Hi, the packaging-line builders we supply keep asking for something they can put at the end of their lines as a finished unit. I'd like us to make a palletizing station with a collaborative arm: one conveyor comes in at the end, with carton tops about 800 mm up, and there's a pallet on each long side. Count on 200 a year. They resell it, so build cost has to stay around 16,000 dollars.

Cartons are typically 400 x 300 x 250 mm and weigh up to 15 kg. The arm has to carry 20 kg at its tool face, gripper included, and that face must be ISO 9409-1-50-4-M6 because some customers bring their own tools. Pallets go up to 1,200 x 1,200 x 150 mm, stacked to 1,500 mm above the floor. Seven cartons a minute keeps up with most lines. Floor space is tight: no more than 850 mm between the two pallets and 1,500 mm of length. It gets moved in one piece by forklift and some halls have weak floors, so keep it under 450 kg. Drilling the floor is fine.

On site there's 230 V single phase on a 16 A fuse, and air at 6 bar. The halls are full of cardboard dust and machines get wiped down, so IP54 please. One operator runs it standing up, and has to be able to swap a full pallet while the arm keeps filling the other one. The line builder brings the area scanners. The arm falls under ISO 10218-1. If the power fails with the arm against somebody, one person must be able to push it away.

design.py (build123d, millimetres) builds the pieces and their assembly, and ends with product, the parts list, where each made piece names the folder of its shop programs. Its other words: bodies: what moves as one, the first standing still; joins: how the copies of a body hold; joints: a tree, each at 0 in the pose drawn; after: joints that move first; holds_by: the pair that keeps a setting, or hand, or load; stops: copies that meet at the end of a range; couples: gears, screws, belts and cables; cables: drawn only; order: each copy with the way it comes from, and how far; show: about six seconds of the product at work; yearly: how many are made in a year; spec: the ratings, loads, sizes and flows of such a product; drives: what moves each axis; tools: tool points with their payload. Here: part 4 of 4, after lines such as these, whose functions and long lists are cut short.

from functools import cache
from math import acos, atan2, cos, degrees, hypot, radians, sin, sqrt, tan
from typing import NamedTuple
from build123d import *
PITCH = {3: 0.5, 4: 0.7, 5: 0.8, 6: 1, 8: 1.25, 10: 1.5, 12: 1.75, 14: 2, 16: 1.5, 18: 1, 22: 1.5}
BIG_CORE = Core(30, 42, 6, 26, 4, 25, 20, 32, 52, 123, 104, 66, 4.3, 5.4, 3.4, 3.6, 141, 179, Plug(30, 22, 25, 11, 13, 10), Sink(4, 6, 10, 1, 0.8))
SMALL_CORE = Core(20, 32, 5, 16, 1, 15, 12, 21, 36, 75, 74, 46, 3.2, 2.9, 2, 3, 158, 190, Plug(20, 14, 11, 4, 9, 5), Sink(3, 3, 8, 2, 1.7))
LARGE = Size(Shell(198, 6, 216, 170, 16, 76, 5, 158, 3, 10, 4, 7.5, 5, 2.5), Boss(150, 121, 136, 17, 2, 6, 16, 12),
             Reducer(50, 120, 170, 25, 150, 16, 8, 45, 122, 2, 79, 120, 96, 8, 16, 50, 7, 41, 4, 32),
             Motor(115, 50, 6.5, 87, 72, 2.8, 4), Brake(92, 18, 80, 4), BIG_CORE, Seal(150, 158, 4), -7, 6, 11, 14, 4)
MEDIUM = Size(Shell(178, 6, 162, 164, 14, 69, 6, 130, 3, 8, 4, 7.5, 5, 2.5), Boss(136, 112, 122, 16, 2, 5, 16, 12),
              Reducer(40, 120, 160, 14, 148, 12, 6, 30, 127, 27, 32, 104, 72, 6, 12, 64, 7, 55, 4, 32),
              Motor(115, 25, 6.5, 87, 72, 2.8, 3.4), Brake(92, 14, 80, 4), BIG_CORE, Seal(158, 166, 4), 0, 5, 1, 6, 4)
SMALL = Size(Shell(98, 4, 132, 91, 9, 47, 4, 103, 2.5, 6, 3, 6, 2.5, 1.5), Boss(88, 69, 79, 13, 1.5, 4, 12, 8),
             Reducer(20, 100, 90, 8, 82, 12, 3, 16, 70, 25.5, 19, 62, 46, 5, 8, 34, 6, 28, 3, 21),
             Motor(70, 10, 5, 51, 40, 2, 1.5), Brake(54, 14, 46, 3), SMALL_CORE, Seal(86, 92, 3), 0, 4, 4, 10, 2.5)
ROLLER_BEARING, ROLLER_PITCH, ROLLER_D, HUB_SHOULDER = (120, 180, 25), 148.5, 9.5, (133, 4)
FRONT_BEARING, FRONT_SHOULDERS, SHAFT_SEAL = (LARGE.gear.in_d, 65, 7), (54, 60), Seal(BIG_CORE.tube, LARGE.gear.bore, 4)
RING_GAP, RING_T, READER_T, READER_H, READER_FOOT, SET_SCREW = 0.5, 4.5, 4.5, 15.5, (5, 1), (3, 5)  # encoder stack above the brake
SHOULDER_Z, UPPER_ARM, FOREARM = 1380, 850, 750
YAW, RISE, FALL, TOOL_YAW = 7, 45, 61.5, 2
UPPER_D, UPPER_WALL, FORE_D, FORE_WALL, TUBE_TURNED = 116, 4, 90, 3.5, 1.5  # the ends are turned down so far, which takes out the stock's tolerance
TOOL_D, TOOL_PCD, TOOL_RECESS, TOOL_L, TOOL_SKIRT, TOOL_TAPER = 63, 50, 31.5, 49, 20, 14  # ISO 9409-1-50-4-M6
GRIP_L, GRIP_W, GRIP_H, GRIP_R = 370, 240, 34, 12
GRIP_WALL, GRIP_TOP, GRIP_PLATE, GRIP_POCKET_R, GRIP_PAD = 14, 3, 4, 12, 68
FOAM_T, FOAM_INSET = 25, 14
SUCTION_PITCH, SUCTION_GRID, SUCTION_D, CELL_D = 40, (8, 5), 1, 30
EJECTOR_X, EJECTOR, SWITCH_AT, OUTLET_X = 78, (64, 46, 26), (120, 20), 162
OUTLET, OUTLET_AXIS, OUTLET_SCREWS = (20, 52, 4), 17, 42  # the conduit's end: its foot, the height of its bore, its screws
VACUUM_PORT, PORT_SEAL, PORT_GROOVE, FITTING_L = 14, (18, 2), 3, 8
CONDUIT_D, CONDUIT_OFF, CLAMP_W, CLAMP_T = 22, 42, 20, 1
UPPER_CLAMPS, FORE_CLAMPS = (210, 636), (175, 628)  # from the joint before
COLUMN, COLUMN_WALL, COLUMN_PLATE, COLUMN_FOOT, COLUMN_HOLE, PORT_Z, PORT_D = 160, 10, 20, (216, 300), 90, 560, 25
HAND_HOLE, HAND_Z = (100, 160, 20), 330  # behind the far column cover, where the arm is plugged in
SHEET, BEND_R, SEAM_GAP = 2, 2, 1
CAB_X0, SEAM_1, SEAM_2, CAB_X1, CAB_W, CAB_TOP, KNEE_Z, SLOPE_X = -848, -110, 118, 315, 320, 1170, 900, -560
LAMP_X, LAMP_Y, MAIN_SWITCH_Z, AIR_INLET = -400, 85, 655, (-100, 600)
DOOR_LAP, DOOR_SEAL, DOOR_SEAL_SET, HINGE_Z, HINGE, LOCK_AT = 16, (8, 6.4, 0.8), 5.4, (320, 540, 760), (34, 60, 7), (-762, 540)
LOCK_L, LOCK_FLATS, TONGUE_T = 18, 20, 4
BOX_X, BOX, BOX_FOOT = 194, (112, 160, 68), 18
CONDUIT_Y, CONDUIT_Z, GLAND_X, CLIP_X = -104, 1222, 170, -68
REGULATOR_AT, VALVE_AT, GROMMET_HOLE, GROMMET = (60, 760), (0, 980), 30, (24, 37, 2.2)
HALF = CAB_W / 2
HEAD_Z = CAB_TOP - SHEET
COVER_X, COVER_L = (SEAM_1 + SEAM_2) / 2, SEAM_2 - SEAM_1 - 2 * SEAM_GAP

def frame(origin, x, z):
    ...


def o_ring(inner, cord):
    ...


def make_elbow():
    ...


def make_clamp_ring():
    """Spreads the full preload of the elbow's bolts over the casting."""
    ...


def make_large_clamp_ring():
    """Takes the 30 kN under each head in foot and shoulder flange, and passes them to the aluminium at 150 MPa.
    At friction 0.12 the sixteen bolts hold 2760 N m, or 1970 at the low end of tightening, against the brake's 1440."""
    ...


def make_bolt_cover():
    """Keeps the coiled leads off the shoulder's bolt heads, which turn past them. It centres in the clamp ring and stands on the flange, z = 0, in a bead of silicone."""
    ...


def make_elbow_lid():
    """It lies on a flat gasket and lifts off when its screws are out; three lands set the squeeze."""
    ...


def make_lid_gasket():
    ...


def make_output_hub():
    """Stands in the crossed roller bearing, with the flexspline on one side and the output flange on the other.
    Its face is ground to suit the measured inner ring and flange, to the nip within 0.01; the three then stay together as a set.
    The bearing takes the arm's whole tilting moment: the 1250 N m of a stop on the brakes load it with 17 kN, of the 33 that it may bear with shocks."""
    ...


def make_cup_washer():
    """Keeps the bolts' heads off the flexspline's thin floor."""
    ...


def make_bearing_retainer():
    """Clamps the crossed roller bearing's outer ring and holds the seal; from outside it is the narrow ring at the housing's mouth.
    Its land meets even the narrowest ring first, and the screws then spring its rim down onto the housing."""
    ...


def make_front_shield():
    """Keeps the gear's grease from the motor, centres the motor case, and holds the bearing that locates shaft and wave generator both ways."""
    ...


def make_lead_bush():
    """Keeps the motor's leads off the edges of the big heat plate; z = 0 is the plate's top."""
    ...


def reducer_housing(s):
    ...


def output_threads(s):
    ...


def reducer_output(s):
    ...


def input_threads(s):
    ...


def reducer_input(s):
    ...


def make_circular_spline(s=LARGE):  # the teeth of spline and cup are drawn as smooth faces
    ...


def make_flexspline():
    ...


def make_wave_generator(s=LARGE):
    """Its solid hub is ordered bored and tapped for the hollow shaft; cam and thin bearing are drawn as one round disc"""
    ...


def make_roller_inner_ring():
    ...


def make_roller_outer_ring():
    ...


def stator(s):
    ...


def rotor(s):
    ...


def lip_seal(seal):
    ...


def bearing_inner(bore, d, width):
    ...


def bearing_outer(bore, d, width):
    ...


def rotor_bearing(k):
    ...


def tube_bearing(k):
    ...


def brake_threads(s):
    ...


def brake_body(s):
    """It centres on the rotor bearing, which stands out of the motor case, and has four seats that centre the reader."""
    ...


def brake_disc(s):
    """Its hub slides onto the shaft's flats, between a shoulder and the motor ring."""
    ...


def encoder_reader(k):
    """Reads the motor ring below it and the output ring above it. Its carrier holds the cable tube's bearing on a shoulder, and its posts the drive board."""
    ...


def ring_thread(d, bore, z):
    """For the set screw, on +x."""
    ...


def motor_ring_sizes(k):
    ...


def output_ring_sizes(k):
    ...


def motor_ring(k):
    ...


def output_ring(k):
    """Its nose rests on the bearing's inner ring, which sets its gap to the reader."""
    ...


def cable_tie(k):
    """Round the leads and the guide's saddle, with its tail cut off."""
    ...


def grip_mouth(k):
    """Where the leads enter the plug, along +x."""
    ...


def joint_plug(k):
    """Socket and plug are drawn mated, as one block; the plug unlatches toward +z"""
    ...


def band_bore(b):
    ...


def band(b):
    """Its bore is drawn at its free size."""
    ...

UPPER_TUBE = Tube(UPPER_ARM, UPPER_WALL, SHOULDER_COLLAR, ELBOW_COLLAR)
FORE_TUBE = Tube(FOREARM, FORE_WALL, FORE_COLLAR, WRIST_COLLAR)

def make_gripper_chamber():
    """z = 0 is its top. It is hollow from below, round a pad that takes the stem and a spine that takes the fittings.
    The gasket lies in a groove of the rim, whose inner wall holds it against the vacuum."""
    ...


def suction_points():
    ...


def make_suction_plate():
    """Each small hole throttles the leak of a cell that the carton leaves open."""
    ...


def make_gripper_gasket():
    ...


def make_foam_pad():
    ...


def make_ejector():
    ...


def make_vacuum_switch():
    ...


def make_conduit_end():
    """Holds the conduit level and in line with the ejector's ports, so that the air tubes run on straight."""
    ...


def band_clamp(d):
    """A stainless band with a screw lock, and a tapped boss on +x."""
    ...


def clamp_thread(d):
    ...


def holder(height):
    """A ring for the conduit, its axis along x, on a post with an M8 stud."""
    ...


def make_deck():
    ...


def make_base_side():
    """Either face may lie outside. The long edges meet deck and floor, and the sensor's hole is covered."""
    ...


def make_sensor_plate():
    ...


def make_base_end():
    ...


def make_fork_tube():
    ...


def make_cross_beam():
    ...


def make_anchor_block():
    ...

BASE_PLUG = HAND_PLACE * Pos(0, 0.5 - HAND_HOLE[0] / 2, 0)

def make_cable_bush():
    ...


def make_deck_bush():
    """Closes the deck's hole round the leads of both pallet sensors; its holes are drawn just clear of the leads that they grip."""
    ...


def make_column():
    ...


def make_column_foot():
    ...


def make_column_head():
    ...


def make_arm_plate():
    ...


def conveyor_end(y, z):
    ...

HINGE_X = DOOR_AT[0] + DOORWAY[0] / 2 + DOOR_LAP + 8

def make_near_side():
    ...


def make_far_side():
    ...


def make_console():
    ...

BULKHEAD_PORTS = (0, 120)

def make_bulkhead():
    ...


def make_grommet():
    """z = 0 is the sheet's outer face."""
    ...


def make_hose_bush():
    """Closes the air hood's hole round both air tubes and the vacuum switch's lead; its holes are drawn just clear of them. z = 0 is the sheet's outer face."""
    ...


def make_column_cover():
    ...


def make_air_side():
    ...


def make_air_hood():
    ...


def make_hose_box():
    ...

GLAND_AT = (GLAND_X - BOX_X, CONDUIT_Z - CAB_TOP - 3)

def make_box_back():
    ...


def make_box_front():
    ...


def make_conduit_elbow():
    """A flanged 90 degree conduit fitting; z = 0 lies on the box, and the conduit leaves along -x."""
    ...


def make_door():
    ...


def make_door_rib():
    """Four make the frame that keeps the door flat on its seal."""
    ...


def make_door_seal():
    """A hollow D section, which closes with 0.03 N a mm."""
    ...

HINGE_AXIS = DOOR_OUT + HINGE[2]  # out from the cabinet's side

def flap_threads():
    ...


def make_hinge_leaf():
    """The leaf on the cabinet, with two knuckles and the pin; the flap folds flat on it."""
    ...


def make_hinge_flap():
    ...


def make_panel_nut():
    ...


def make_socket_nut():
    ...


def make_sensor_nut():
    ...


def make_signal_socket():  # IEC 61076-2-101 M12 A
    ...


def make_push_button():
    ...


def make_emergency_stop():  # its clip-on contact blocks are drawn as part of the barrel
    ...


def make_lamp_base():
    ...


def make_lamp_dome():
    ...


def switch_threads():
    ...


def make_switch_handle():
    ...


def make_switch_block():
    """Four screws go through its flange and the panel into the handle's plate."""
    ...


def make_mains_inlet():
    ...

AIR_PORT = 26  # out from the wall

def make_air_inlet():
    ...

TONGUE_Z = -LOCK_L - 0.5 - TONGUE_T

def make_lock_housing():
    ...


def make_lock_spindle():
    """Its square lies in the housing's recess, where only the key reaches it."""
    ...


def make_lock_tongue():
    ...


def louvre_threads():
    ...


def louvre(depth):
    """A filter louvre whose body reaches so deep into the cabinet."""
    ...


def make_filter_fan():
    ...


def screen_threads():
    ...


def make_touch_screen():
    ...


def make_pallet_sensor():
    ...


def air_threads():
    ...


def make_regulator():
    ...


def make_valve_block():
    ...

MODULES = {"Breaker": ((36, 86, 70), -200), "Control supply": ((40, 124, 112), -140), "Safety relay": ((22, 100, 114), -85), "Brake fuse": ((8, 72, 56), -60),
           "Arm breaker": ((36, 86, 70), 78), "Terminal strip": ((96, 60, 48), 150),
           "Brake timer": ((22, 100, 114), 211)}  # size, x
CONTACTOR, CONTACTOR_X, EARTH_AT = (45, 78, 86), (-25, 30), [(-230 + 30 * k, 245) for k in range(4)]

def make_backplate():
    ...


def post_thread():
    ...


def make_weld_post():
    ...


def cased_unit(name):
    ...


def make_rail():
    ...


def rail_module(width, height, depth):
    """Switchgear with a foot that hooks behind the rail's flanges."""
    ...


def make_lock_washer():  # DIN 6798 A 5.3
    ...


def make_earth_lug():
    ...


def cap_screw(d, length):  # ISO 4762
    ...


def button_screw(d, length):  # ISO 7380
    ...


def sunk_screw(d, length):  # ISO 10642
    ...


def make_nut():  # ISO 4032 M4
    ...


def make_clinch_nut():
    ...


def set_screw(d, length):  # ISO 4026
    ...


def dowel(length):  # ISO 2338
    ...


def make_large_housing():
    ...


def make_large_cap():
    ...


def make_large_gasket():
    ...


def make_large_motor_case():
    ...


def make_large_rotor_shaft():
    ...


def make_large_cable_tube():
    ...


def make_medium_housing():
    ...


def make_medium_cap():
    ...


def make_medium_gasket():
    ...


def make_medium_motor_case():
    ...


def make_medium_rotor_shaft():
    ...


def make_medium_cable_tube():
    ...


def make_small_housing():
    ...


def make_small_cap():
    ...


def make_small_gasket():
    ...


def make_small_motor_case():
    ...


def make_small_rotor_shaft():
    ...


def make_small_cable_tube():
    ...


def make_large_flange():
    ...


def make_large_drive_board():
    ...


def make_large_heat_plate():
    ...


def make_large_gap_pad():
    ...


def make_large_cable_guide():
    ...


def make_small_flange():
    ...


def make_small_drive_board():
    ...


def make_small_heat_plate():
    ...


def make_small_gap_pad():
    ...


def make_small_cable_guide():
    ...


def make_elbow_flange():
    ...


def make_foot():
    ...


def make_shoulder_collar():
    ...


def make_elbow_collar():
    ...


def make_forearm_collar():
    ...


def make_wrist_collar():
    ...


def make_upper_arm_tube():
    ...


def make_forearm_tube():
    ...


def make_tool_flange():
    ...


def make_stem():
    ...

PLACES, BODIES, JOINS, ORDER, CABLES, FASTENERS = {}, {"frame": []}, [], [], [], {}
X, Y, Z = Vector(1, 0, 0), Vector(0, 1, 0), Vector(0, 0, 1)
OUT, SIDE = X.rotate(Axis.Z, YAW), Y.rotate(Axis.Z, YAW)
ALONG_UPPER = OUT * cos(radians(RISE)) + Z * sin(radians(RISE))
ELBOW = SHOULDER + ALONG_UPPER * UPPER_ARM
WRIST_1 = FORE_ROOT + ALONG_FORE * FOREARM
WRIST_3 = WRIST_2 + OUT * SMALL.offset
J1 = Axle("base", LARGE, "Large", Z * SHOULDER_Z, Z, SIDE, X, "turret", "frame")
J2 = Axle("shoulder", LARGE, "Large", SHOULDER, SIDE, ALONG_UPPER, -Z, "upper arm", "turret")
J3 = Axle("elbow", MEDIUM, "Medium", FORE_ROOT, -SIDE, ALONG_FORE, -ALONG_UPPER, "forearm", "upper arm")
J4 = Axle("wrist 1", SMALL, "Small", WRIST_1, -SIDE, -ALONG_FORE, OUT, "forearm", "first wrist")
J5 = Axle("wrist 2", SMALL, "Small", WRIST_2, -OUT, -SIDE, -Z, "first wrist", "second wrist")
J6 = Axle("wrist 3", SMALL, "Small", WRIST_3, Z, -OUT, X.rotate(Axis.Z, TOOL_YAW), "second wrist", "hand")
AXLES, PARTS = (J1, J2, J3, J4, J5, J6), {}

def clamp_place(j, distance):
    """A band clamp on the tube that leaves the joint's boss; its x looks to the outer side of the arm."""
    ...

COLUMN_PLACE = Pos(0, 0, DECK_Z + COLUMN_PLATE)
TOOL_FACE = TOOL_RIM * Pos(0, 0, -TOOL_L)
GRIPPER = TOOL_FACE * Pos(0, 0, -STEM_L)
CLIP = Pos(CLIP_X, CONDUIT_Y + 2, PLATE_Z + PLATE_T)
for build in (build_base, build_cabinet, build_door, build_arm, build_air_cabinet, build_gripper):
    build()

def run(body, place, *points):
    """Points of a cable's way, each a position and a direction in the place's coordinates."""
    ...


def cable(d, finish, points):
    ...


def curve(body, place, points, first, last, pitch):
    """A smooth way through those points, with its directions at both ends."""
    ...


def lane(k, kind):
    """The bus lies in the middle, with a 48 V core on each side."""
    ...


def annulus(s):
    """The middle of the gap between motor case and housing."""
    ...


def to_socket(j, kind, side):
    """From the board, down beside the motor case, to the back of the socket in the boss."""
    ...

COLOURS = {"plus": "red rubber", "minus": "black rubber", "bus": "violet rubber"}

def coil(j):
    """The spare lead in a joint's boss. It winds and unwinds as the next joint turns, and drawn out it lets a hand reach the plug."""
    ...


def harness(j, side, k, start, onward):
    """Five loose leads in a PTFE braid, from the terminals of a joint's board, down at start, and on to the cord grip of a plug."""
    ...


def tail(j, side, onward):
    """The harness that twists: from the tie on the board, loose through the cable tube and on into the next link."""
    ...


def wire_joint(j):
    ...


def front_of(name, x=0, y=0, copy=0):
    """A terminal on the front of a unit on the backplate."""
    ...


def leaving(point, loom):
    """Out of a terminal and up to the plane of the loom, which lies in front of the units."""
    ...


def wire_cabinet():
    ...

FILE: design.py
def wire_arm():
    socket, plug = COLUMN_PLACE * BASE_PLUG, BIG_CORE.plug
    feeds = [(BIG_CORE.bus if kind == "bus" else BIG_CORE.power, COLOURS[kind], source, lane(BIG_CORE, kind), 0)
             for kind, source in (("plus", front_of("Contactor", -12, -14, 0)), ("minus", front_of("Arm supply", -50, 120)), ("bus", front_of("Controller", -90, 85)))]
    for d, finish, source, y, lift in [*feeds, (3, "orange rubber", front_of("Contactor", 0, 0, 0), 0, 5)]:
        riser = run("frame", Pos(), ((SEAM_1 - 50, y, PORT_Z + lift), X), ((-65, y, PORT_Z + lift), X), ((-35 + lift, y, PORT_Z - 30), -Z))
        cable(d, finish, [*leaving(source, 55), *riser, *run("frame", socket, *[((y, plug.width + back, 5 + lift - plug.sunk), -Y) for back in (15, 0)])])
    exit_of = lambda j: run(j.output, j.out_place, (Z * j.size.exit_z, -Z))
    hanging = [exit_of(J1)[0][1], Z * (HEAD_Z - 100), *[X.rotate(Axis.Z, -90 * k) * 40 + Z * (HEAD_Z - 260 - 60 * k) for k in range(5)], Vector(36, 25, HAND_Z + 170), Vector(36, 52, HAND_Z + 85)]
    tail(J1, "in", curve("frame", Pos(), [*hanging, (socket * Pos(grip_mouth(BIG_CORE))).position], -Z, -Z, 55))
    tail(J2, "in", coil(J1))
    tail(J3, "in", [*exit_of(J3), *run(J2.holder, frame(ELBOW, -ALONG_UPPER, SIDE), ((0, 0, -45), Z), ((45, 0, 0), X)), *coil(J2)])
    x, z = annulus(MEDIUM), MEDIUM.shell.boss_z
    harness(J3, "out", SMALL_CORE, Vector(x, 0, MEDIUM.board_top), [*run(J3.holder, J3.place, ((x, 0, z + 15), -Z), ((x + 15, 0, z), X)), *coil(J4)])
    tail(J4, "out", coil(J5))
    tail(J5, "out", coil(J6))
    for j, side in ((J1, "out"), (J2, "out"), (J4, "in"), (J5, "in"), (J6, "in")):
        for kind, finish in COLOURS.items():
            cable(j.size.core.bus if kind == "bus" else j.size.core.power, finish, to_socket(j, kind, side))
    for j in AXLES:
        wire_joint(j)


def lay_air():
    inside, box = CAB_X1 - SHEET, Vector(BOX_X, 0, CAB_TOP)
    regulator, valve, inlet = Vector(CAB_X1 + 32, *REGULATOR_AT), Vector(inside - 12, *VALVE_AT), conveyor_end(*AIR_INLET)
    cable(10, "blue plastic", [*run("frame", Pos(), (regulator - Y * 27, -Y), (regulator + Vector(-3, -88, -80), -Z)), *run("frame", inlet, ((11, 0, AIR_PORT), -X))])
    cable(10, "blue plastic", [*run("frame", inlet, ((0, 0, -22), -Z)), *run("frame", Pos(), ((inside - 70, AIR_INLET[0], AIR_INLET[1] + 60), Z), (valve + Vector(-4, -85, -60), Z), (valve - Y * 30, Y))])
    gland = Vector(GLAND_X, -BOX[1] / 2 + 4, CAB_TOP + GLAND_AT[1])
    for d, across, lane_y in ((8, Vector(5, 0), -13), (6, Vector(-4, 5), 13)):  # to the ejector, and the blow-off
        cable(d, "blue plastic", run("frame", Pos(), (valve + Vector(0, lane_y, 35), Z), (box + across - Z * 30, Z), (box + across + Z * 5, Z), (gland + Vector(across.X, 0, across.Y), -Y)))
    port = Vector(SEAM_1, BULKHEAD_PORTS[1], PORT_Z)
    trunk = run("frame", Pos(), (port - X * 50, X), (port + X * (COVER_L + 20), X), ((BOX_X, 60, PORT_Z + 200), Z))
    cable(4, "grey rubber", [*leaving(front_of("Controller", -60, 85), 90), *trunk, *run("frame", Pos(), (valve + Vector(-44, 13, 10), X))])
    cable(4, "grey rubber", [*leaving(front_of("Controller", -40, 85), 90), *[(b, p + Y * 5, d) for b, p, d in trunk], *run("frame", Pos(), (box + Vector(-4, -4, -30), Z), (box + Vector(-4, -4, 5), Z), (gland + Vector(-4, -4, -4), -Y))])
    # the conduit carries both air tubes and the vacuum switch's lead to the gripper
    held = lambda j, t, distance: run(j.holder, clamp_place(j, distance), ((t.d / 2 + CONDUIT_OFF, 0, 0), Z))
    cable(CONDUIT_D, "black rubber", [
        *run("frame", Pos(), ((GLAND_X - 40, CONDUIT_Y, gland.Z), -X), ((CLIP_X + 60, CONDUIT_Y - 2, CONDUIT_Z), -X), ((CLIP_X, CLIP.position.Y, CONDUIT_Z), -X), ((-185, -88, 1230), (-1, 0.35, 0.15))),
        *run("turret", Pos(), ((-278, 10, 1350), (0, 0.5, 1)), ((-185, 115, 1470), (1, 0.4, 0.6))),
        *held(J2, UPPER_TUBE, UPPER_CLAMPS[0]), *run(J2.holder, clamp_place(J2, sum(UPPER_CLAMPS) / 2), ((UPPER_D / 2 + 20, 0, 0), Z)), *held(J2, UPPER_TUBE, UPPER_CLAMPS[1]),
        *run(J2.holder, clamp_place(J2, UPPER_ARM), ((104, 0, -40), (-0.15, 0, 1))), *run(J2.holder, frame(ELBOW, OUT, Z), ((70, -25, 84), (0.7, -0.3, -0.55))),
        *run(J3.holder, clamp_place(J3, 40), ((112, 45, 0), (-0.05, -0.45, 1)) if clamp_place(J3, 0).y_axis.direction.dot(SIDE) > 0 else ((112, -45, 0), (-0.05, 0.45, 1))),
        *held(J3, FORE_TUBE, FORE_CLAMPS[0]), *held(J3, FORE_TUBE, FORE_CLAMPS[1]),
        *run(J3.holder, frame(WRIST_1, OUT, Z), ((68, 22, 30), (0.1, 0.3, -1)), ((44, 58, -90), (-0.2, 0.1, -1))),
        *run("hand", GRIPPER, ((-98, -95, 90), (0, -0.3, -1)), ((10, -165, -22), (1, -0.1, -0.25)), ((162, -156, 6), (1, 0.15, 0.5)), ((245, -76, 50), (0, 1, 0)), ((OUTLET_X + 10, 0, OUTLET_AXIS), -X))])
    mouth, ports = OUTLET_X - OUTLET[0] / 2, EJECTOR_X + EJECTOR[0] / 2
    for d, y, z in ((8, -4, OUTLET_AXIS - 2), (6, 4, OUTLET_AXIS - 4)):
        cable(d, "blue plastic", run("hand", GRIPPER, ((OUTLET_X, y, z), -X), ((ports, y, z), -X)))
    cable(4, "grey rubber", run("hand", GRIPPER, ((OUTLET_X, 4, OUTLET_AXIS + 3), -X), ((mouth, 4, OUTLET_AXIS + 3), -X), ((SWITCH_AT[0] + 8, SWITCH_AT[1], 14), -X)))


for lay in (wire_cabinet, wire_arm, lay_air):
    lay()


def copies(piece, shape):
    return [place * shape for place in PLACES[piece]]


if __name__ == "__main__":
    assembly = Compound(children=[
        *copies("Deck", make_deck()),  # Deck
        *copies("Fork tube", make_fork_tube()),  # Fork tube
        *copies("Cross beam", make_cross_beam()),  # Cross beam
        *copies("Base end", make_base_end()),  # Base end
        *copies("Base side", make_base_side()),  # Base side
        *copies("Anchor block", make_anchor_block()),  # Anchor block
        *copies("Sensor plate", make_sensor_plate()),  # Sensor plate
        *copies("Pallet sensor", make_pallet_sensor()),  # Pallet sensor
        *copies("Sensor nut", make_sensor_nut()),  # Sensor nut
        *copies("Column foot", make_column_foot()),  # Column foot
        *copies("Column", make_column()),  # Column
        *copies("Column head", make_column_head()),  # Column head
        *copies("Lock washer", make_lock_washer()),  # Lock washer
        *copies("Earth lug", make_earth_lug()),  # Earth lug
        *copies("Cable bush", make_cable_bush()),  # Cable bush
        *copies("Deck bush", make_deck_bush()),  # Deck bush
        *copies("Near side", make_near_side()),  # Near side
        *copies("Far side", make_far_side()),  # Far side
        *copies("Console", make_console()),  # Console
        *copies("Bulkhead", make_bulkhead()),  # Bulkhead
        *copies("Weld post", make_weld_post()),  # Weld post
        *copies("Clinch nut", make_clinch_nut()),  # Clinch nut
        *copies("Grommet", make_grommet()),  # Grommet
        *copies("Hose bush", make_hose_bush()),  # Hose bush
        *copies("Filter fan", make_filter_fan()),  # Filter fan
        *copies("Exhaust filter", louvre(16)),  # Exhaust filter
        *copies("Touch screen", make_touch_screen()),  # Touch screen
        *copies("Push button", make_push_button()),  # Push button
        *copies("Panel nut", make_panel_nut()),  # Panel nut
        *copies("Emergency stop", make_emergency_stop()),  # Emergency stop
        *copies("Mains inlet", make_mains_inlet()),  # Mains inlet
        *copies("Signal socket", make_signal_socket()),  # Signal socket
        *copies("Socket nut", make_socket_nut()),  # Socket nut
        *copies("Lamp base", make_lamp_base()),  # Lamp base
        *copies("Lamp dome", make_lamp_dome()),  # Lamp dome
        *copies("Main switch handle", make_switch_handle()),  # Main switch handle
        *copies("Main switch block", make_switch_block()),  # Main switch block
        *copies("Backplate", make_backplate()),  # Backplate
        *copies("Rail", make_rail()),  # Rail
        *copies("Terminal strip", rail_module(*MODULES["Terminal strip"][0])),  # Terminal strip
        *copies("Arm breaker", rail_module(*MODULES["Arm breaker"][0])),  # Arm breaker
        *copies("Contactor", rail_module(*CONTACTOR)),  # Contactor
        *copies("Safety relay", rail_module(*MODULES["Safety relay"][0])),  # Safety relay
        *copies("Brake fuse", rail_module(*MODULES["Brake fuse"][0])),  # Brake fuse
        *copies("Brake timer", rail_module(*MODULES["Brake timer"][0])),  # Brake timer
        *copies("Control supply", rail_module(*MODULES["Control supply"][0])),  # Control supply
        *copies("Breaker", rail_module(*MODULES["Breaker"][0])),  # Breaker
        *copies("Controller", cased_unit("Controller")),  # Controller
        *copies("Arm supply", cased_unit("Arm supply")),  # Arm supply
        *copies("Brake chopper", cased_unit("Brake chopper")),  # Brake chopper
        *copies("Buffer battery", cased_unit("Buffer battery")),  # Buffer battery
        *copies("Door", make_door()),  # Door
        *copies("Door seal", make_door_seal()),  # Door seal
        *copies("Door rib", make_door_rib()),  # Door rib
        *copies("Lock housing", make_lock_housing()),  # Lock housing
        *copies("Lock spindle", make_lock_spindle()),  # Lock spindle
        *copies("Lock tongue", make_lock_tongue()),  # Lock tongue
        *copies("Hinge leaf", make_hinge_leaf()),  # Hinge leaf
        *copies("Hinge flap", make_hinge_flap()),  # Hinge flap
        *copies("Large housing", make_large_housing()),  # Large housing
        *copies("Large motor case", make_large_motor_case()),  # Large motor case
        *copies("Large stator", stator(LARGE)),  # Large stator
        *copies("Large reducer", make_circular_spline()),  # Large reducer
        *copies("Large brake", brake_body(LARGE)),  # Large brake
        *copies("Large cap", make_large_cap()),  # Large cap
        *copies("Large reducer input", make_wave_generator()),  # Large reducer input
        *copies("Large rotor shaft", make_large_rotor_shaft()),  # Large rotor shaft
        *copies("Large rotor", rotor(LARGE)),  # Large rotor
        *copies("Large brake disc", brake_disc(LARGE)),  # Large brake disc
        *copies("Large reducer output", make_flexspline()),  # Large reducer output
        *copies("Front shield", make_front_shield()),  # Front shield
        *copies("Front bearing outer ring", bearing_outer(*FRONT_BEARING)),  # Front bearing outer ring
        *copies("Front bearing inner ring", bearing_inner(*FRONT_BEARING)),  # Front bearing inner ring
        *copies("Shaft seal", lip_seal(SHAFT_SEAL)),  # Shaft seal
        *copies("Output hub", make_output_hub()),  # Output hub
        *copies("Cup washer", make_cup_washer()),  # Cup washer
        *copies("Crossed roller outer ring", make_roller_outer_ring()),  # Crossed roller outer ring
        *copies("Crossed roller inner ring", make_roller_inner_ring()),  # Crossed roller inner ring
        *copies("Bearing retainer", make_bearing_retainer()),  # Bearing retainer
        *copies("Large clamp ring", make_large_clamp_ring()),  # Large clamp ring
        *copies("Foot", make_foot()),  # Foot
        *copies("Large cable tube", make_large_cable_tube()),  # Large cable tube
        *copies("Large seal", lip_seal(LARGE.seal)),  # Large seal
        *copies("Large bearing outer ring", bearing_outer(*rotor_bearing(LARGE.core))),  # Large bearing outer ring
        *copies("Large bearing inner ring", bearing_inner(*rotor_bearing(LARGE.core))),  # Large bearing inner ring
        *copies("Large tube bearing outer ring", bearing_outer(*tube_bearing(LARGE.core))),  # Large tube bearing outer ring
        *copies("Large tube bearing inner ring", bearing_inner(*tube_bearing(LARGE.core))),  # Large tube bearing inner ring
        *copies("Large motor encoder ring", motor_ring(LARGE.core)),  # Large motor encoder ring
        *copies("Large output encoder ring", output_ring(LARGE.core)),  # Large output encoder ring
        *copies("Large encoder reader", encoder_reader(LARGE.core)),  # Large encoder reader
        *copies("Large heat plate", make_large_heat_plate()),  # Large heat plate
        *copies("Lead bush", make_lead_bush()),  # Lead bush
        *copies("Large gap pad", make_large_gap_pad()),  # Large gap pad
        *copies("Large drive board", make_large_drive_board()),  # Large drive board
        *copies("Large cable guide", make_large_cable_guide()),  # Large cable guide
        *copies("Large cable tie", cable_tie(LARGE.core)),  # Large cable tie
        *copies("Large joint connector", joint_plug(LARGE.core)),  # Large joint connector
        *copies("Large gasket", make_large_gasket()),  # Large gasket
        *copies("Arm plate", make_arm_plate()),  # Arm plate
        *copies("Dowel", dowel(16)),  # Dowel
        *copies("Long dowel", dowel(24)),  # Long dowel
        *copies("Conduit clip", holder(CONDUIT_Z - CLIP.position.Z)),  # Conduit clip
        *copies("Large flange", make_large_flange()),  # Large flange
        *copies("Bolt cover", make_bolt_cover()),  # Bolt cover

        *copies("Large band", band(LARGE.boss)),  # Large band
        *copies("Upper arm tube", make_upper_arm_tube()),  # Upper arm tube
        *copies("Upper arm clamp", band_clamp(UPPER_D)),  # Upper arm clamp
        *copies("Conduit holder", holder(CONDUIT_OFF - 14)),  # Conduit holder
        *copies("Shoulder collar", make_shoulder_collar()),  # Shoulder collar
        *copies("Elbow collar", make_elbow_collar()),  # Elbow collar
        *copies("Medium housing", make_medium_housing()),  # Medium housing
        *copies("Medium motor case", make_medium_motor_case()),  # Medium motor case
        *copies("Medium stator", stator(MEDIUM)),  # Medium stator
        *copies("Medium reducer", reducer_housing(MEDIUM)),  # Medium reducer
        *copies("Medium brake", brake_body(MEDIUM)),  # Medium brake
        *copies("Medium cap", make_medium_cap()),  # Medium cap
        *copies("Medium reducer input", reducer_input(MEDIUM)),  # Medium reducer input
        *copies("Medium rotor shaft", make_medium_rotor_shaft()),  # Medium rotor shaft
        *copies("Medium rotor", rotor(MEDIUM)),  # Medium rotor
        *copies("Medium brake disc", brake_disc(MEDIUM)),  # Medium brake disc
        *copies("Medium reducer output", reducer_output(MEDIUM)),  # Medium reducer output
        *copies("Elbow flange", make_elbow_flange()),  # Elbow flange
        *copies("Medium cable tube", make_medium_cable_tube()),  # Medium cable tube
        *copies("Medium seal", lip_seal(MEDIUM.seal)),  # Medium seal
        *copies("Medium gasket", make_medium_gasket()),  # Medium gasket
        *copies("Elbow", make_elbow()),  # Elbow
        *copies("Elbow lid", make_elbow_lid()),  # Elbow lid
        *copies("Lid gasket", make_lid_gasket()),  # Lid gasket
        *copies("Clamp ring", make_clamp_ring()),  # Clamp ring
        *copies("Medium band", band(MEDIUM.boss)),  # Medium band
        *copies("Forearm tube", make_forearm_tube()),  # Forearm tube
        *copies("Forearm clamp", band_clamp(FORE_D)),  # Forearm clamp
        *copies("Forearm collar", make_forearm_collar()),  # Forearm collar
        *copies("Wrist collar", make_wrist_collar()),  # Wrist collar
        *copies("Small housing", make_small_housing()),  # Small housing
        *copies("Small motor case", make_small_motor_case()),  # Small motor case
        *copies("Small stator", stator(SMALL)),  # Small stator
        *copies("Small reducer", reducer_housing(SMALL)),  # Small reducer
        *copies("Small brake", brake_body(SMALL)),  # Small brake
        *copies("Small cap", make_small_cap()),  # Small cap
        *copies("Small reducer input", reducer_input(SMALL)),  # Small reducer input
        *copies("Small rotor shaft", make_small_rotor_shaft()),  # Small rotor shaft
        *copies("Small rotor", rotor(SMALL)),  # Small rotor
        *copies("Small brake disc", brake_disc(SMALL)),  # Small brake disc
        *copies("Small reducer output", reducer_output(SMALL)),  # Small reducer output
        *copies("Small flange", make_small_flange()),  # Small flange
        *copies("Small cable tube", make_small_cable_tube()),  # Small cable tube
        *copies("Small seal", lip_seal(SMALL.seal)),  # Small seal
        *copies("Small bearing outer ring", bearing_outer(*rotor_bearing(SMALL.core))),  # Small bearing outer ring
        *copies("Small bearing inner ring", bearing_inner(*rotor_bearing(SMALL.core))),  # Small bearing inner ring
        *copies("Small tube bearing outer ring", bearing_outer(*tube_bearing(SMALL.core))),  # Small tube bearing outer ring
        *copies("Small tube bearing inner ring", bearing_inner(*tube_bearing(SMALL.core))),  # Small tube bearing inner ring
        *copies("Small motor encoder ring", motor_ring(SMALL.core)),  # Small motor encoder ring
        *copies("Small output encoder ring", output_ring(SMALL.core)),  # Small output encoder ring
        *copies("Small encoder reader", encoder_reader(SMALL.core)),  # Small encoder reader
        *copies("Small heat plate", make_small_heat_plate()),  # Small heat plate
        *copies("Small gap pad", make_small_gap_pad()),  # Small gap pad
        *copies("Small drive board", make_small_drive_board()),  # Small drive board
        *copies("Small cable guide", make_small_cable_guide()),  # Small cable guide
        *copies("Small cable tie", cable_tie(SMALL.core)),  # Small cable tie
        *copies("Small joint connector", joint_plug(SMALL.core)),  # Small joint connector
        *copies("Small gasket", make_small_gasket()),  # Small gasket
        *copies("Small band", band(SMALL.boss)),  # Small band
        *copies("Air hood", make_air_hood()),  # Air hood
        *copies("Air side", make_air_side()),  # Air side
        *copies("Air inlet", make_air_inlet()),  # Air inlet
        *copies("Filter regulator", make_regulator()),  # Filter regulator
        *copies("Valve block", make_valve_block()),  # Valve block
        *copies("Hose box", make_hose_box()),  # Hose box
        *copies("Box front", make_box_front()),  # Box front
        *copies("Box back", make_box_back()),  # Box back
        *copies("Conduit elbow", make_conduit_elbow()),  # Conduit elbow
        *copies("Nut M4", make_nut()),  # Nut M4
        *copies("Column cover", make_column_cover()),  # Column cover
        *copies("Tool flange", make_tool_flange()),  # Tool flange
        *copies("Gripper chamber", make_gripper_chamber()),  # Gripper chamber
        *copies("Suction plate", make_suction_plate()),  # Suction plate
        *copies("Foam pad", make_foam_pad()),  # Foam pad
        *copies("Gripper gasket", make_gripper_gasket()),  # Gripper gasket
        *copies("Stem", make_stem()),  # Stem
        *copies("Ejector seal", o_ring(*PORT_SEAL)),  # Ejector seal
        *copies("Ejector", make_ejector()),  # Ejector
        *copies("Vacuum switch", make_vacuum_switch()),  # Vacuum switch
        *copies("Conduit end", make_conduit_end()),  # Conduit end
        *copies("Button screw M3x8", button_screw(3, 8)),  # Button screw M3x8
        *copies("Button screw M4x10", button_screw(4, 10)),  # Button screw M4x10
        *copies("Button screw M4x12", button_screw(4, 12)),  # Button screw M4x12
        *copies("Button screw M4x6", button_screw(4, 6)),  # Button screw M4x6
        *copies("Button screw M5x10", button_screw(5, 10)),  # Button screw M5x10
        *copies("Button screw M5x12", button_screw(5, 12)),  # Button screw M5x12
        *copies("Button screw M5x6", button_screw(5, 6)),  # Button screw M5x6
        *copies("Button screw M5x8", button_screw(5, 8)),  # Button screw M5x8
        *copies("Button screw M6x12", button_screw(6, 12)),  # Button screw M6x12
        *copies("Cap screw M10x30", cap_screw(10, 30)),  # Cap screw M10x30
        *copies("Cap screw M10x40", cap_screw(10, 40)),  # Cap screw M10x40
        *copies("Cap screw M10x45", cap_screw(10, 45)),  # Cap screw M10x45
        *copies("Cap screw M12x40", cap_screw(12, 40)),  # Cap screw M12x40
        *copies("Cap screw M14x30", cap_screw(14, 30)),  # Cap screw M14x30
        *copies("Cap screw M3x12", cap_screw(3, 12)),  # Cap screw M3x12
        *copies("Cap screw M3x16", cap_screw(3, 16)),  # Cap screw M3x16
        *copies("Cap screw M3x25", cap_screw(3, 25)),  # Cap screw M3x25
        *copies("Cap screw M4x16", cap_screw(4, 16)),  # Cap screw M4x16
        *copies("Cap screw M4x20", cap_screw(4, 20)),  # Cap screw M4x20
        *copies("Cap screw M4x25", cap_screw(4, 25)),  # Cap screw M4x25
        *copies("Cap screw M4x40", cap_screw(4, 40)),  # Cap screw M4x40
        *copies("Cap screw M5x10", cap_screw(5, 10)),  # Cap screw M5x10
        *copies("Cap screw M5x12", cap_screw(5, 12)),  # Cap screw M5x12
        *copies("Cap screw M6x20", cap_screw(6, 20)),  # Cap screw M6x20
        *copies("Cap screw M6x30", cap_screw(6, 30)),  # Cap screw M6x30
        *copies("Cap screw M8x30", cap_screw(8, 30)),  # Cap screw M8x30
        *copies("Cap screw M8x45", cap_screw(8, 45)),  # Cap screw M8x45
        *copies("Countersunk screw M3x10", sunk_screw(3, 10)),  # Countersunk screw M3x10
        *copies("Countersunk screw M3x8", sunk_screw(3, 8)),  # Countersunk screw M3x8
        *copies("Countersunk screw M4x10", sunk_screw(4, 10)),  # Countersunk screw M4x10
        *copies("Countersunk screw M4x12", sunk_screw(4, 12)),  # Countersunk screw M4x12
        *copies("Countersunk screw M5x12", sunk_screw(5, 12)),  # Countersunk screw M5x12
        *copies("Countersunk screw M5x16", sunk_screw(5, 16)),  # Countersunk screw M5x16
        *copies("Countersunk screw M6x16", sunk_screw(6, 16)),  # Countersunk screw M6x16
        *copies("Set screw M3x5", set_screw(*SET_SCREW)),  # Set screw M3x5
    ])


# ---------------------------------------------------------------- the product
GREY, WHITE, BLACK = "#c2c3bf paint", "#e4e0d8 paint", "#1c1c1e paint"
ALUMINIUM, SHEET_ALUMINIUM, STEEL, PANEL_STEEL = "aluminium 6061-T6", "aluminium 5052-H32", "mild steel S235", "steel DC01"
CAST = "aluminium A356"  # the foundry also heat treats the castings to T6


def made(material, finish, *names):
    return {name: {"folder": name.lower().replace(" ", "_"), "material": material, "finish": finish} for name in names}


def threads(*patterns):
    return [{"male": False, "d": h.d, "pitch": PITCH[h.d], "from": list(p.position), "to": list((p * Pos(0, 0, -h.depth)).position)} for h in patterns for p in h.at]


def thread(d, z0, z1, male=True):
    return [{"male": male, "d": d, "pitch": PITCH[d], "from": [0, 0, z0], "to": [0, 0, z1]}]


def bought(name, material, finish, grams, screwed=None):
    return {"bought": name, "material": material, "finish": finish, "grams": grams, **({"threads": screwed} if screwed else {})}


def bought_seal(seal):
    return bought("slim rotary lip seal {} x {} x {}, low friction, greased".format(*seal), "rubber FKM", "black rubber", round(seal.d * seal.width / 70))


def joint_pieces(label, s, motor, rated, brake, grams):
    g, m = s.gear, s.motor
    kind = "cup component set" if s is LARGE else "cup unit" if s is MEDIUM else "hat unit"
    gear = f"strain wave reducer, hollow high-torque {kind} {g.size}, {g.ratio} to 1, {rated} N m" + ", crossed roller output bearing" * (s is not LARGE)
    motor, brake = f"frameless torque motor {m.d} x {m.stack}, 48 V, {motor}, with thermistor", f"spring-applied hollow brake {brake} N m, 24 V, {s.brake.d} x {s.brake.t}"
    return {**made(CAST, GREY, f"{label} housing"), **made("PC-ABS V0", "#c2c3bf plastic", f"{label} cap"), **made("foam", "grey foam", f"{label} gasket"),
            **made(ALUMINIUM, "aluminium", f"{label} motor case"), **made("stainless steel 304", "stainless steel", f"{label} cable tube"),
            **made("steel C45", "blackened steel", f"{label} rotor shaft"),
            f"{label} reducer": bought(gear, "alloy steel", "grey steel", grams[0]),
            f"{label} reducer output": bought(gear, "alloy steel", "bright steel", grams[1], None if s is LARGE else threads(output_threads(s))),
            f"{label} reducer input": bought(gear, "alloy steel", "bright steel", grams[2], threads(input_threads(s))),
            f"{label} stator": bought(motor, "laminated silicon steel and copper", "copper", grams[3]),
            f"{label} rotor": bought(motor, "steel ring with neodymium magnets", "nickel", grams[4]),
            f"{label} brake": bought(brake, "steel", "zinc steel", grams[5], threads(brake_threads(s))), f"{label} brake disc": bought(brake, "steel", "dark grey steel", grams[6]),
            f"{label} seal": bought_seal(s.seal),
            f"{label} band": bought(f"flat sealing band, bore {band_bore(s.boss)}, {s.boss.band} wide", "silicone", "#b9bab6 rubber", round(s.boss.d * s.boss.band * s.boss.band_t / 200))}


def core_pieces(label, k, series, amps, grams):
    encoder = f"dual absolute magnetic encoder, 20 bit BiSS-C with non-volatile turn counter, 5 V, rings {k.ring_d} and {k.ring_d - 6} with set screws"
    rear, steady = ("thin section bearing {}, {} x {} x {}".format(number, *sizes) for number, sizes in zip(series, (rotor_bearing(k), tube_bearing(k))))
    return {**made("FR4", "green", f"{label} drive board"), **made(ALUMINIUM, GREY, f"{label} flange"),
            **made("aluminium 1050-H14" if k is BIG_CORE else SHEET_ALUMINIUM, "aluminium", f"{label} heat plate"),
            **made("silicone", "#8fa3b5 rubber", f"{label} gap pad"), **made("PA12", "black plastic", f"{label} cable guide"),
            f"{label} bearing inner ring": bought(rear, "bearing steel", "bright steel", grams[0]), f"{label} bearing outer ring": bought(rear, "bearing steel", "bright steel", grams[1]),
            f"{label} tube bearing inner ring": bought(steady, "bearing steel", "bright steel", grams[2]), f"{label} tube bearing outer ring": bought(steady, "bearing steel", "bright steel", grams[3]),
            f"{label} encoder reader": bought(encoder, "aluminium and circuit board", "black anodised", grams[4]),
            f"{label} motor encoder ring": bought(encoder, "steel", "dark grey steel", grams[5], threads(ring_thread(*motor_ring_sizes(k)))),
            f"{label} output encoder ring": bought(encoder, "steel", "dark grey steel", grams[6], threads(ring_thread(*output_ring_sizes(k)))),
            f"{label} cable tie": {**bought("cable tie 2.5 x 100, heat-stabilised nylon, 80 N, 125 C", "PA6", "black plastic", 0.3), "flexible": True},
            f"{label} joint connector": bought(f"keyed hybrid connector, socket with ear and angled latching plug with cord grip, 2 x {amps} A and 6 signal contacts, 60 V", "PA6-GF30 V0", "black plastic", grams[7])}


ROLLERS = "crossed roller bearing {} x {} x {}, split inner ring, 100 kN".format(*ROLLER_BEARING)
FRONT = "thin section bearing 6810-2RS, {} x {} x {}".format(*FRONT_BEARING)
PIECES = {
    **joint_pieces("Large", LARGE, "8.2 N m, 23 N m peak, wound for 0.19 N m/A, 43 A", 688, 12, (1540, 380, 1280, 1470, 680, 640, 80)),
    **joint_pieces("Medium", MEDIUM, "4.3 N m, 12 N m peak, wound for 0.155 N m/A, 28 A", 382, 5, (3450, 1050, 500, 920, 340, 480, 65)),
    **joint_pieces("Small", SMALL, "0.75 N m, 2.1 N m peak, wound for 0.15 N m/A, 5 A", 52, 1, (940, 275, 120, 195, 72, 140, 25)),
    **core_pieces("Large", BIG_CORE, (6806, 6705), 60, (10, 16, 3, 4, 40, 50, 40, 45)), **core_pieces("Small", SMALL_CORE, (6804, 6702), 20, (7, 11, 1.5, 2, 22, 25, 18, 10)),
    "Crossed roller outer ring": bought(ROLLERS, "bearing steel", "ground steel", 1506), "Crossed roller inner ring": bought(ROLLERS, "bearing steel", "ground steel", 1114),
    "Front bearing outer ring": bought(FRONT, "bearing steel", "bright steel", 24), "Front bearing inner ring": bought(FRONT, "bearing steel", "bright steel", 28), "Shaft seal": bought_seal(SHAFT_SEAL),
    **made("steel C45", "blackened steel", "Output hub"), **made("steel C45", GREY, "Bearing retainer"), **made(ALUMINIUM, "aluminium", "Front shield"),
    **made(CAST, GREY, "Elbow"), **made("PA12", GREY, "Elbow lid"), **made("PA12", "black plastic", "Bolt cover", "Lead bush"), **made(ALUMINIUM, GREY, "Foot", "Tool flange"), **made(ALUMINIUM, "#77786f anodised", "Elbow flange"),
    **made(ALUMINIUM, "aluminium", "Arm plate", "Stem"), **made("structural steel S355", "zinc steel", "Clamp ring", "Large clamp ring", "Cup washer"),
    **made(ALUMINIUM, "#1e1e20 anodised", "Upper arm tube", "Forearm tube", "Shoulder collar", "Elbow collar", "Forearm collar", "Wrist collar", "Gripper chamber", "Suction plate"),
    **made("foam", "black foam", "Gripper gasket", "Foam pad"), **made("foam", "grey foam", "Lid gasket"), **made(STEEL, WHITE, "Door rib"),
    **made(STEEL, BLACK, "Deck", "Base side", "Base end", "Fork tube", "Cross beam", "Anchor block", "Sensor plate", "Column", "Column foot", "Column head"),
    **made(PANEL_STEEL, WHITE, "Near side", "Far side", "Console", "Bulkhead", "Column cover", "Air side", "Air hood", "Door"),
    **made(PANEL_STEEL, BLACK, "Hose box", "Box front", "Box back"), **made(SHEET_ALUMINIUM, "aluminium", "Backplate"),
    "Door seal": bought("self-adhesive hollow door seal, D section {} x {}, wall {}".format(*DOOR_SEAL), "rubber EPDM", "black rubber", 55),
    "Ejector seal": {"bought": f"ORING {PORT_SEAL[0]}x{PORT_SEAL[1]}", "material": "rubber NBR"},
    "Upper arm clamp": bought(f"band clamp {UPPER_D} x {CLAMP_W} with M8 boss", "stainless steel 304", "polished stainless steel", 95, threads(clamp_thread(UPPER_D))),
    "Forearm clamp": bought(f"band clamp {FORE_D} x {CLAMP_W} with M8 boss", "stainless steel 304", "polished stainless steel", 80, threads(clamp_thread(FORE_D))),
    "Conduit holder": bought("conduit holder 22 on a post, M8", "PA6", "black plastic", 18, thread(8, 0, -9)),
    "Conduit clip": bought("conduit ring 22, M8", "stainless steel 304", "polished stainless steel", 40, thread(8, 0, -9)),
    "Conduit elbow": bought("flanged conduit elbow 22", "PA6", "black plastic", 60),
    "Conduit end": bought("conduit end clamp 22 with a foot for two M4 screws", "PA6", "black plastic", 12),
    "Ejector": bought("multi-stage vacuum ejector, 6 bar, 220 l/min, -0.6 bar, with silencer and blow-off port", "PA6-GF30", "black plastic", 180),
    "Vacuum switch": bought("vacuum switch 24 V PNP, M8 with sealing ring", "stainless steel 304", "stainless steel", 25, thread(8, 0, -FITTING_L)),
    "Filter fan": bought("filter fan 150 x 150, 24 V 6 W, 60 m3/h", "ABS V0", "#d8d6d0 plastic", 450, threads(louvre_threads())),
    "Exhaust filter": bought("exhaust filter louvre 150 x 150", "ABS V0", "#d8d6d0 plastic", 160, threads(louvre_threads())),
    "Touch screen": bought("touch panel 12 inch, 24 V 20 W", "aluminium and glass", "#26282a plastic", 2200, threads(screen_threads())),
    "Push button": bought("push button 22 mm, 24 V, 2 NO", "stainless steel 304", "stainless steel", 45, thread(22, 0, -40)),
    "Emergency stop": bought("emergency stop button 22 mm, 40 mm head, twist release, 2 NC", "PA6", "#c0201e plastic", 60, thread(22, 0, -47)),
    "Signal socket": bought("circular connector M12 A, 8 pins, panel, front mount, 30 V, 2 A", "brass", "nickel", 21, thread(16, 0, -15)),
    "Socket nut": bought("thin nut M16 x 1.5", "brass", "nickel", 3, thread(16, 0, -3, False)),
    "Lamp base": bought("dome signal lamp 48, 24 V 2 W", "PC", "black plastic", 40, thread(22, 0, -20)), "Lamp dome": bought("dome signal lamp 48, 24 V 2 W", "PC", "white plastic", 15),
    "Main switch handle": bought("main switch handle, plate 64 x 64, four screws on 48 x 48", "PA6-GF30 V0", "#a01c20 plastic", 60, threads(switch_threads())),
    "Main switch block": bought("rotary main switch block 230 V 25 A, 2-pole", "PA6-GF30 V0", "black plastic", 140),
    "Mains inlet": bought("circular mains inlet 230 V 16 A, 2 poles and earth", "zinc", "nickel", 55, thread(22, 0, -22)),
    "Air inlet": bought("bulkhead shut-off valve, M22 barrel, 10 mm push-in ports", "brass", "nickel", 120, thread(22, 0, -22)),
    "Panel nut": bought("panel nut M22 x 1.5", "brass", "nickel", 9, thread(22, 0, -5, False)),
    "Lock housing": bought("quarter-turn enclosure latch 22 for an 8 mm square key", "zinc", "chrome", 40, thread(22, 0, -LOCK_L)),
    "Lock spindle": bought("quarter-turn enclosure latch 22 for an 8 mm square key", "zinc", "chrome", 18, thread(5, TONGUE_Z, TONGUE_Z + TONGUE_T + 9, False)),
    "Lock tongue": bought("cranked tongue 44 for a quarter-turn latch", "steel", "zinc steel", 40),
    "Hinge leaf": bought("surface hinge 68 x 60 for enclosure doors, 180 degrees", "zinc", "black paint", 130),
    "Hinge flap": bought("surface hinge 68 x 60 for enclosure doors, 180 degrees", "zinc", "black paint", 90, threads(flap_threads())),
    "Pallet sensor": bought("photoelectric sensor M18, 24 V PNP", "brass", "nickel", 60, thread(18, 0, -45)),
    "Sensor nut": bought("thin nut M18 x 1", "brass", "nickel", 8, thread(18, 0, -4, False)),
    "Filter regulator": bought("air filter regulator G1/4 with gauge, 10 bar", "aluminium", "grey paint", 480, threads(air_threads())),
    "Valve block": bought("solenoid valve pair 3/2 on a manifold, 24 V 2 W, one normally open", "aluminium", "aluminium", 520, threads(air_threads())),
    "Grommet": {**bought("rubber grommet for a 30 mm hole, 30 x 24, 2 mm panel", "rubber", "black rubber", 4.22), "flexible": True},
    "Hose bush": bought("flanged sealing bush for a 30 mm hole, 4 long, with holes for tubes of 8 and 6 and a 4 mm lead", "rubber EPDM", "black rubber", 5.1),
    "Cable bush": bought("flanged cable bush for a 25 mm hole, 12 long", "PA6", "black plastic", 3),
    "Deck bush": bought("flanged sealing bush for a 25 mm hole, 12 long, with two holes for 4 mm leads", "rubber EPDM", "black rubber", 8),
    "Weld post": bought("weld stud 12 x 20, tapped M5", "mild steel S235", "steel", 16, threads(post_thread())),
    "Controller": bought("robot controller 24 V 60 W, RS-485, 32 inputs, 32 outputs, with a two-channel safety card to PL d: 8 input pairs for protective stop, reduced speed and zones, 2 output pairs, watch on six joint angles",
                         "steel sheet", "dark grey paint", 5200),
    "Arm supply": bought("enclosed power supply 230 V to 48 V, 62 A, 3 kW, with fan, remote on/off and soft start", "aluminium", "aluminium", 4000),
    "Brake chopper": bought("shunt regulator 54 V with 300 W braking resistor", "aluminium", "aluminium", 900),
    "Buffer battery": bought("uninterruptible supply module 24 V 10 A with sealed lead battery 1.2 Ah, charger and fuse", "steel sheet", "dark grey paint", 1900),
    "Rail": bought("top-hat rail 35 x 7.5, EN 60715", "steel", "zinc steel", 170), "Earth lug": bought("ring terminal M5, 2.5 mm2", "copper", "tin", 1),
    "Breaker": bought("circuit breaker 230 V C16, 2-pole, rail clip", "PA6 V0", "white plastic", 240), "Control supply": bought("power supply 230 V to 24 V, 10 A, rail clip", "aluminium", "aluminium", 700),
    "Arm breaker": bought("circuit breaker 60 V DC C50, rail clip", "PA6 V0", "white plastic", 240),
    "Brake fuse": bought("fuse terminal with a 5 x 20 fuse, 2 A quick, rail clip", "PA6 V0", "black plastic", 20),
    "Safety relay": bought("safety relay 24 V, two channels, delayed outputs, rail clip", "PA6 V0", "yellow plastic", 200),
    "Brake timer": bought("safety relay 24 V, two channels, off-delay set to 30 s that ends at once without supply, rail clip", "PA6 V0", "yellow plastic", 200),
    "Contactor": bought("contactor 63 A DC, 24 V coil, auxiliary contacts 1 NO and 2 NC mirror, rail clip", "PA6 V0", "grey plastic", 480),
    "Terminal strip": bought("terminal blocks 16 x 2.5 mm2, rail clip", "PA6 V0", "grey plastic", 160),
    "Lock washer": bought("serrated lock washer DIN 6798 A 5.3", "spring steel", "zinc steel", 0.3),
    "Dowel": {"bought": "ISO2338 6x16"}, "Long dowel": {"bought": "ISO2338 6x24"}, "Clinch nut": {"bought": "CLINCH M5"}, "Nut M4": {"bought": "ISO4032 M4"}, **FASTENERS,
}

FOLD = RISE + FALL  # the elbow's angle from straight
# Rated is the lower of the reducer's rating and motor x ratio x 0.7; peak is the drive's current limit, under the reducers' 1404, 841 and 107 N m.
# With 20 kg on the flange and the arm stretched level, the shoulder holds 655 N m and the elbow 255.
# At full speed the motors turn at 2400, 3000 and 3000 rpm and give back 28, 28 and 27 V rms, of the 34 that a 48 V bridge makes.
RATINGS = {"Large": (688, 1100, 120), "Medium": (360, 560, 150), "Small": (52, 100, 180)}  # rated and peak N m, degrees a second
JOINTS, COUPLES, DRIVES = [], [], []
# The ranges are the arm's own. On the station the controller keeps it off the cabinet, and within the half turn each way that the conduit allows
for j, parent, axis in ((J1, "frame", Z), (J2, "turret", SIDE), (J3, "upper arm", SIDE), (J4, "forearm", SIDE), (J5, "first wrist", OUT), (J6, "second wrist", Z)):
    part, child = PARTS[j.name], j.holder if j.output == parent else j.output
    JOINTS += [{"name": j.name, "type": "hinge", "on": parent, "moves": child, "at": list(j.place.position), "axis": list(axis), "range": [-160 - FOLD, 160 - FOLD] if j is J3 else [-360, 360]},
               {"name": j.name + " rotor", "type": "hinge", "on": j.holder, "moves": j.name + " rotor", "at": list(j.place.position), "axis": list(axis)}]
    COUPLES.append({"follows": j.name + " rotor", "drive": j.name, "ratio": j.size.gear.ratio * (1 if child == j.holder else -1), "between": [part["reducer input"], part["output"]], "unit": True})
    DRIVES.append({"joint": j.name, "by": [part["stator"], part["rotor"]], **dict(zip(("rated", "peak", "speed"), RATINGS[j.label])), "brake": True})


def pose(turn, radius, height):
    """Joint values that put the foam's face at that radius and height, and level."""
    rise = height + (WRIST_3 - GRIPPER.position).Z + GRIP_H + GRIP_PLATE + FOAM_T - SHOULDER_Z
    reach = radius - SMALL.offset
    span = hypot(reach, rise)
    angle = lambda a, b, c: degrees(atan2(sqrt(4 * a * a * b * b - (a * a + b * b - c * c) ** 2), a * a + b * b - c * c))
    shoulder = RISE - degrees(atan2(rise, reach)) - angle(UPPER_ARM, span, FOREARM)
    elbow = 180 - angle(UPPER_ARM, FOREARM, span) - FOLD
    return {"base": turn, "shoulder": round(shoulder, 1), "elbow": round(elbow, 1), "wrist 1": round(-shoulder - elbow, 1)}


product = {
    "name": "Cobot palletizing workstation",
    "yearly": 200,
    "pieces": PIECES,
    "bodies": BODIES,
    "joins": JOINS,
    "joints": [*JOINTS,
               {"name": "door", "type": "hinge", "on": "frame", "moves": "door", "at": [HINGE_X, HALF + HINGE_AXIS, HINGE_Z[1]], "axis": [0, 0, -1], "range": [0, 180], "after": {"lock": 90}, "holds_by": "hand"},
               # the latch's two stops, and the seal whose friction holds it, lie inside it
               {"name": "lock", "type": "hinge", "on": "door", "moves": "lock", "at": [LOCK_AT[0], HALF, LOCK_AT[1]], "axis": [0, 1, 0], "range": [0, 90], "holds_by": ["Lock spindle-1", "Lock housing-1"]}],
    "stops": [{"joint": "door", "at": 180, "between": ["Hinge flap-1", "Hinge leaf-1"]}],
    "couples": COUPLES,
    "drives": DRIVES,
    "tools": [{"on": "Tool flange-1", "at": list(TOOL_FACE.position), "payload_kg": 20}],  # the arm's rating, which includes the gripper: cartons weigh up to 15 kg
    # Mains 230 V 16 A: inlet, main switch, C16 breaker, then both supplies. The earth (green) goes to the backplate, and from there to shell, door and deck.
    # 48 V 62 A: arm supply, C50 breaker, two contactors in series, brake chopper, then red and black cores from board to board. To the elbow each pole is 10 mm2
    # in FEP where it lies still (73 A) and 2 x 4 mm2 where it twists (2 x 36 A); the wrist's 2.5 and 2 x 1.5 mm2 hang on a 20 A fuse on the elbow's board. The
    # controller plans its moves to draw 50 A at most, which is what the mains allow: the shoulder lifting its rated torque at full speed takes 46 A, the wrists 16 A.
    # The controller keeps the arm supply off by its remote input (grey) until both contactors have closed, so that its soft start charges the boards' capacitors.
    # 24 V 10 A: control supply to safety relay and buffer battery, from there to the controller; through the controller to screen, buttons, lamps, fan, valves,
    # sensors, the conveyor's socket and, limited to 1 A, the arm's logic. These stay fed through a stop, and for 10 minutes of a mains failure.
    # Safe 24 V (orange, 1.3 A): from the battery through a 2 A fuse and an auxiliary contact of each contactor to the six brake coils, which have no other supply.
    # The 0 V of both supplies are joined in the cabinet (black, 2.5 mm2), so that the brakes' current returns by the 48 V minus core.
    # The violet lead carries the safe 24 V, the logic's 24 V pair and the RS-485 pair, which the last board's free socket ends with 120 ohms.
    # Each drive board feeds its motor (orange: 43, 28 and 5 A rated by size, 69, 43 and 10 A at the joint's peak torque, in 6, 4 and 0.75 mm2) and its encoder
    # (5 V), and switches its brake's return. A second controller on each board checks both encoder rings, the currents, both supplies and the bus
    # for itself, and can cut the gate drivers' supply and the brake's current. It also reports the joint's angle to the safety card, which stops the arm short of
    # column, cabinet and operator.
    # Emergency stop (yellow): the button's two channels open the safety relay. The controller stops the arm; after the relay's delay both contactors drop,
    # and either one takes away the 48 V and the brakes' supply, whatever any firmware does.
    # Protective stop (yellow): each pallet's area scanner has its own socket and input pair on the controller's safety card. A worker in a bay bars that bay
    # to the arm and slows it; if the arm is there, it stops and stands monitored under power. If it does not, the card opens the relay.
    # The four buttons are start, pause, reset and brake release. The last starts the brake timer, which bridges the two auxiliary contacts while the button is held
    # and for 30 s after. A mirror contact of each contactor feeds the timer, so it drops out when either closes. While it is on, without any 48 V, a joint that
    # is pushed opens its brake in short pulses with its windings shorted, so that one person can move the arm and it does not fall (ISO 10218-1).
    # What twists is five thin, loose, extra fine-stranded leads, tied to the guide on the board and gripped in the plug, with a slack coil between. Their free
    # length is 1.27 m in the base, 0.58 in the shoulder, 1.3 in the elbow and 0.36 in wrists 1 and 2; no lead passes wrist 3. Stacking twists them by up to 85, 95,
    # 40 and 150 degrees a metre. A whole turn, which is for setting up only, makes it 280, 620 and 1000, and the elbow's 160 degrees 125.
    # The leads part at a keyed connector in each boss but the elbow's and at the column's hand hole, so that a joint is wired, closed and zeroed from its dowel on the bench.
    # Air at 6 bar: filter regulator, shut-off valve in the wall, the two valves, the conduit, ejector and blow-off. The ejector's valve is open without current,
    # so a stop drops no carton. The vacuum switch's lead returns in the conduit.
    # Cables of several cores are drawn as one; lugs other than the earth's, braids, the boards' plugs and the thermistor leads not at all
    "cables": CABLES,
    "order": ORDER,
    "show": [{"move": pose(0, 1110, 800), "seconds": 0.7}, {"move": pose(0, 1000, 1250), "seconds": 0.7},
             {"move": {**pose(-105, 1150, 1250), "wrist 3": 15, "wrist 2": 0}, "seconds": 1.3}, {"move": pose(-105, 1150, 760), "seconds": 0.8},
             {"move": {**pose(-70, 950, 1350), "wrist 2": 25}, "seconds": 0.8}, {"move": {**pose(0, 1110, 1000), "wrist 2": 0, "wrist 3": 0}, "seconds": 0.9},
             {"move": pose(0, 1110, 800), "seconds": 0.4}, {"move": pose(0, 1000, 1250), "seconds": 0.6},
             {"move": {**pose(75, 1150, 1300), "wrist 3": -165}, "seconds": 1.4}, {"move": pose(75, 1150, 1060), "seconds": 0.6},
             {"move": {"base": 0, "shoulder": 0, "elbow": 0, "wrist 1": 0, "wrist 3": 0}, "seconds": 1.4}],
    # IP54 is to be tested on arm and cabinet. The silicone that closes the cabinet's foot, its corner notches and the seams round the column covers isn't drawn
    "spec": {"grams": 385000, "volts": 230, "watts": 3000, "ip": 54,
             "mates": [["Tool flange-1", f"PCD {TOOL_PCD}"]],
             "flows": [{"of": "air", "bar": 0.6, "in": list((GRIPPER * suction_points()[0] * Pos(0, 0, -GRIP_H - GRIP_PLATE - FOAM_T + 2)).position),
                        "out": list((GRIPPER * Pos(EJECTOR_X, 0, -1)).position), "bore": SUCTION_D}]},
}
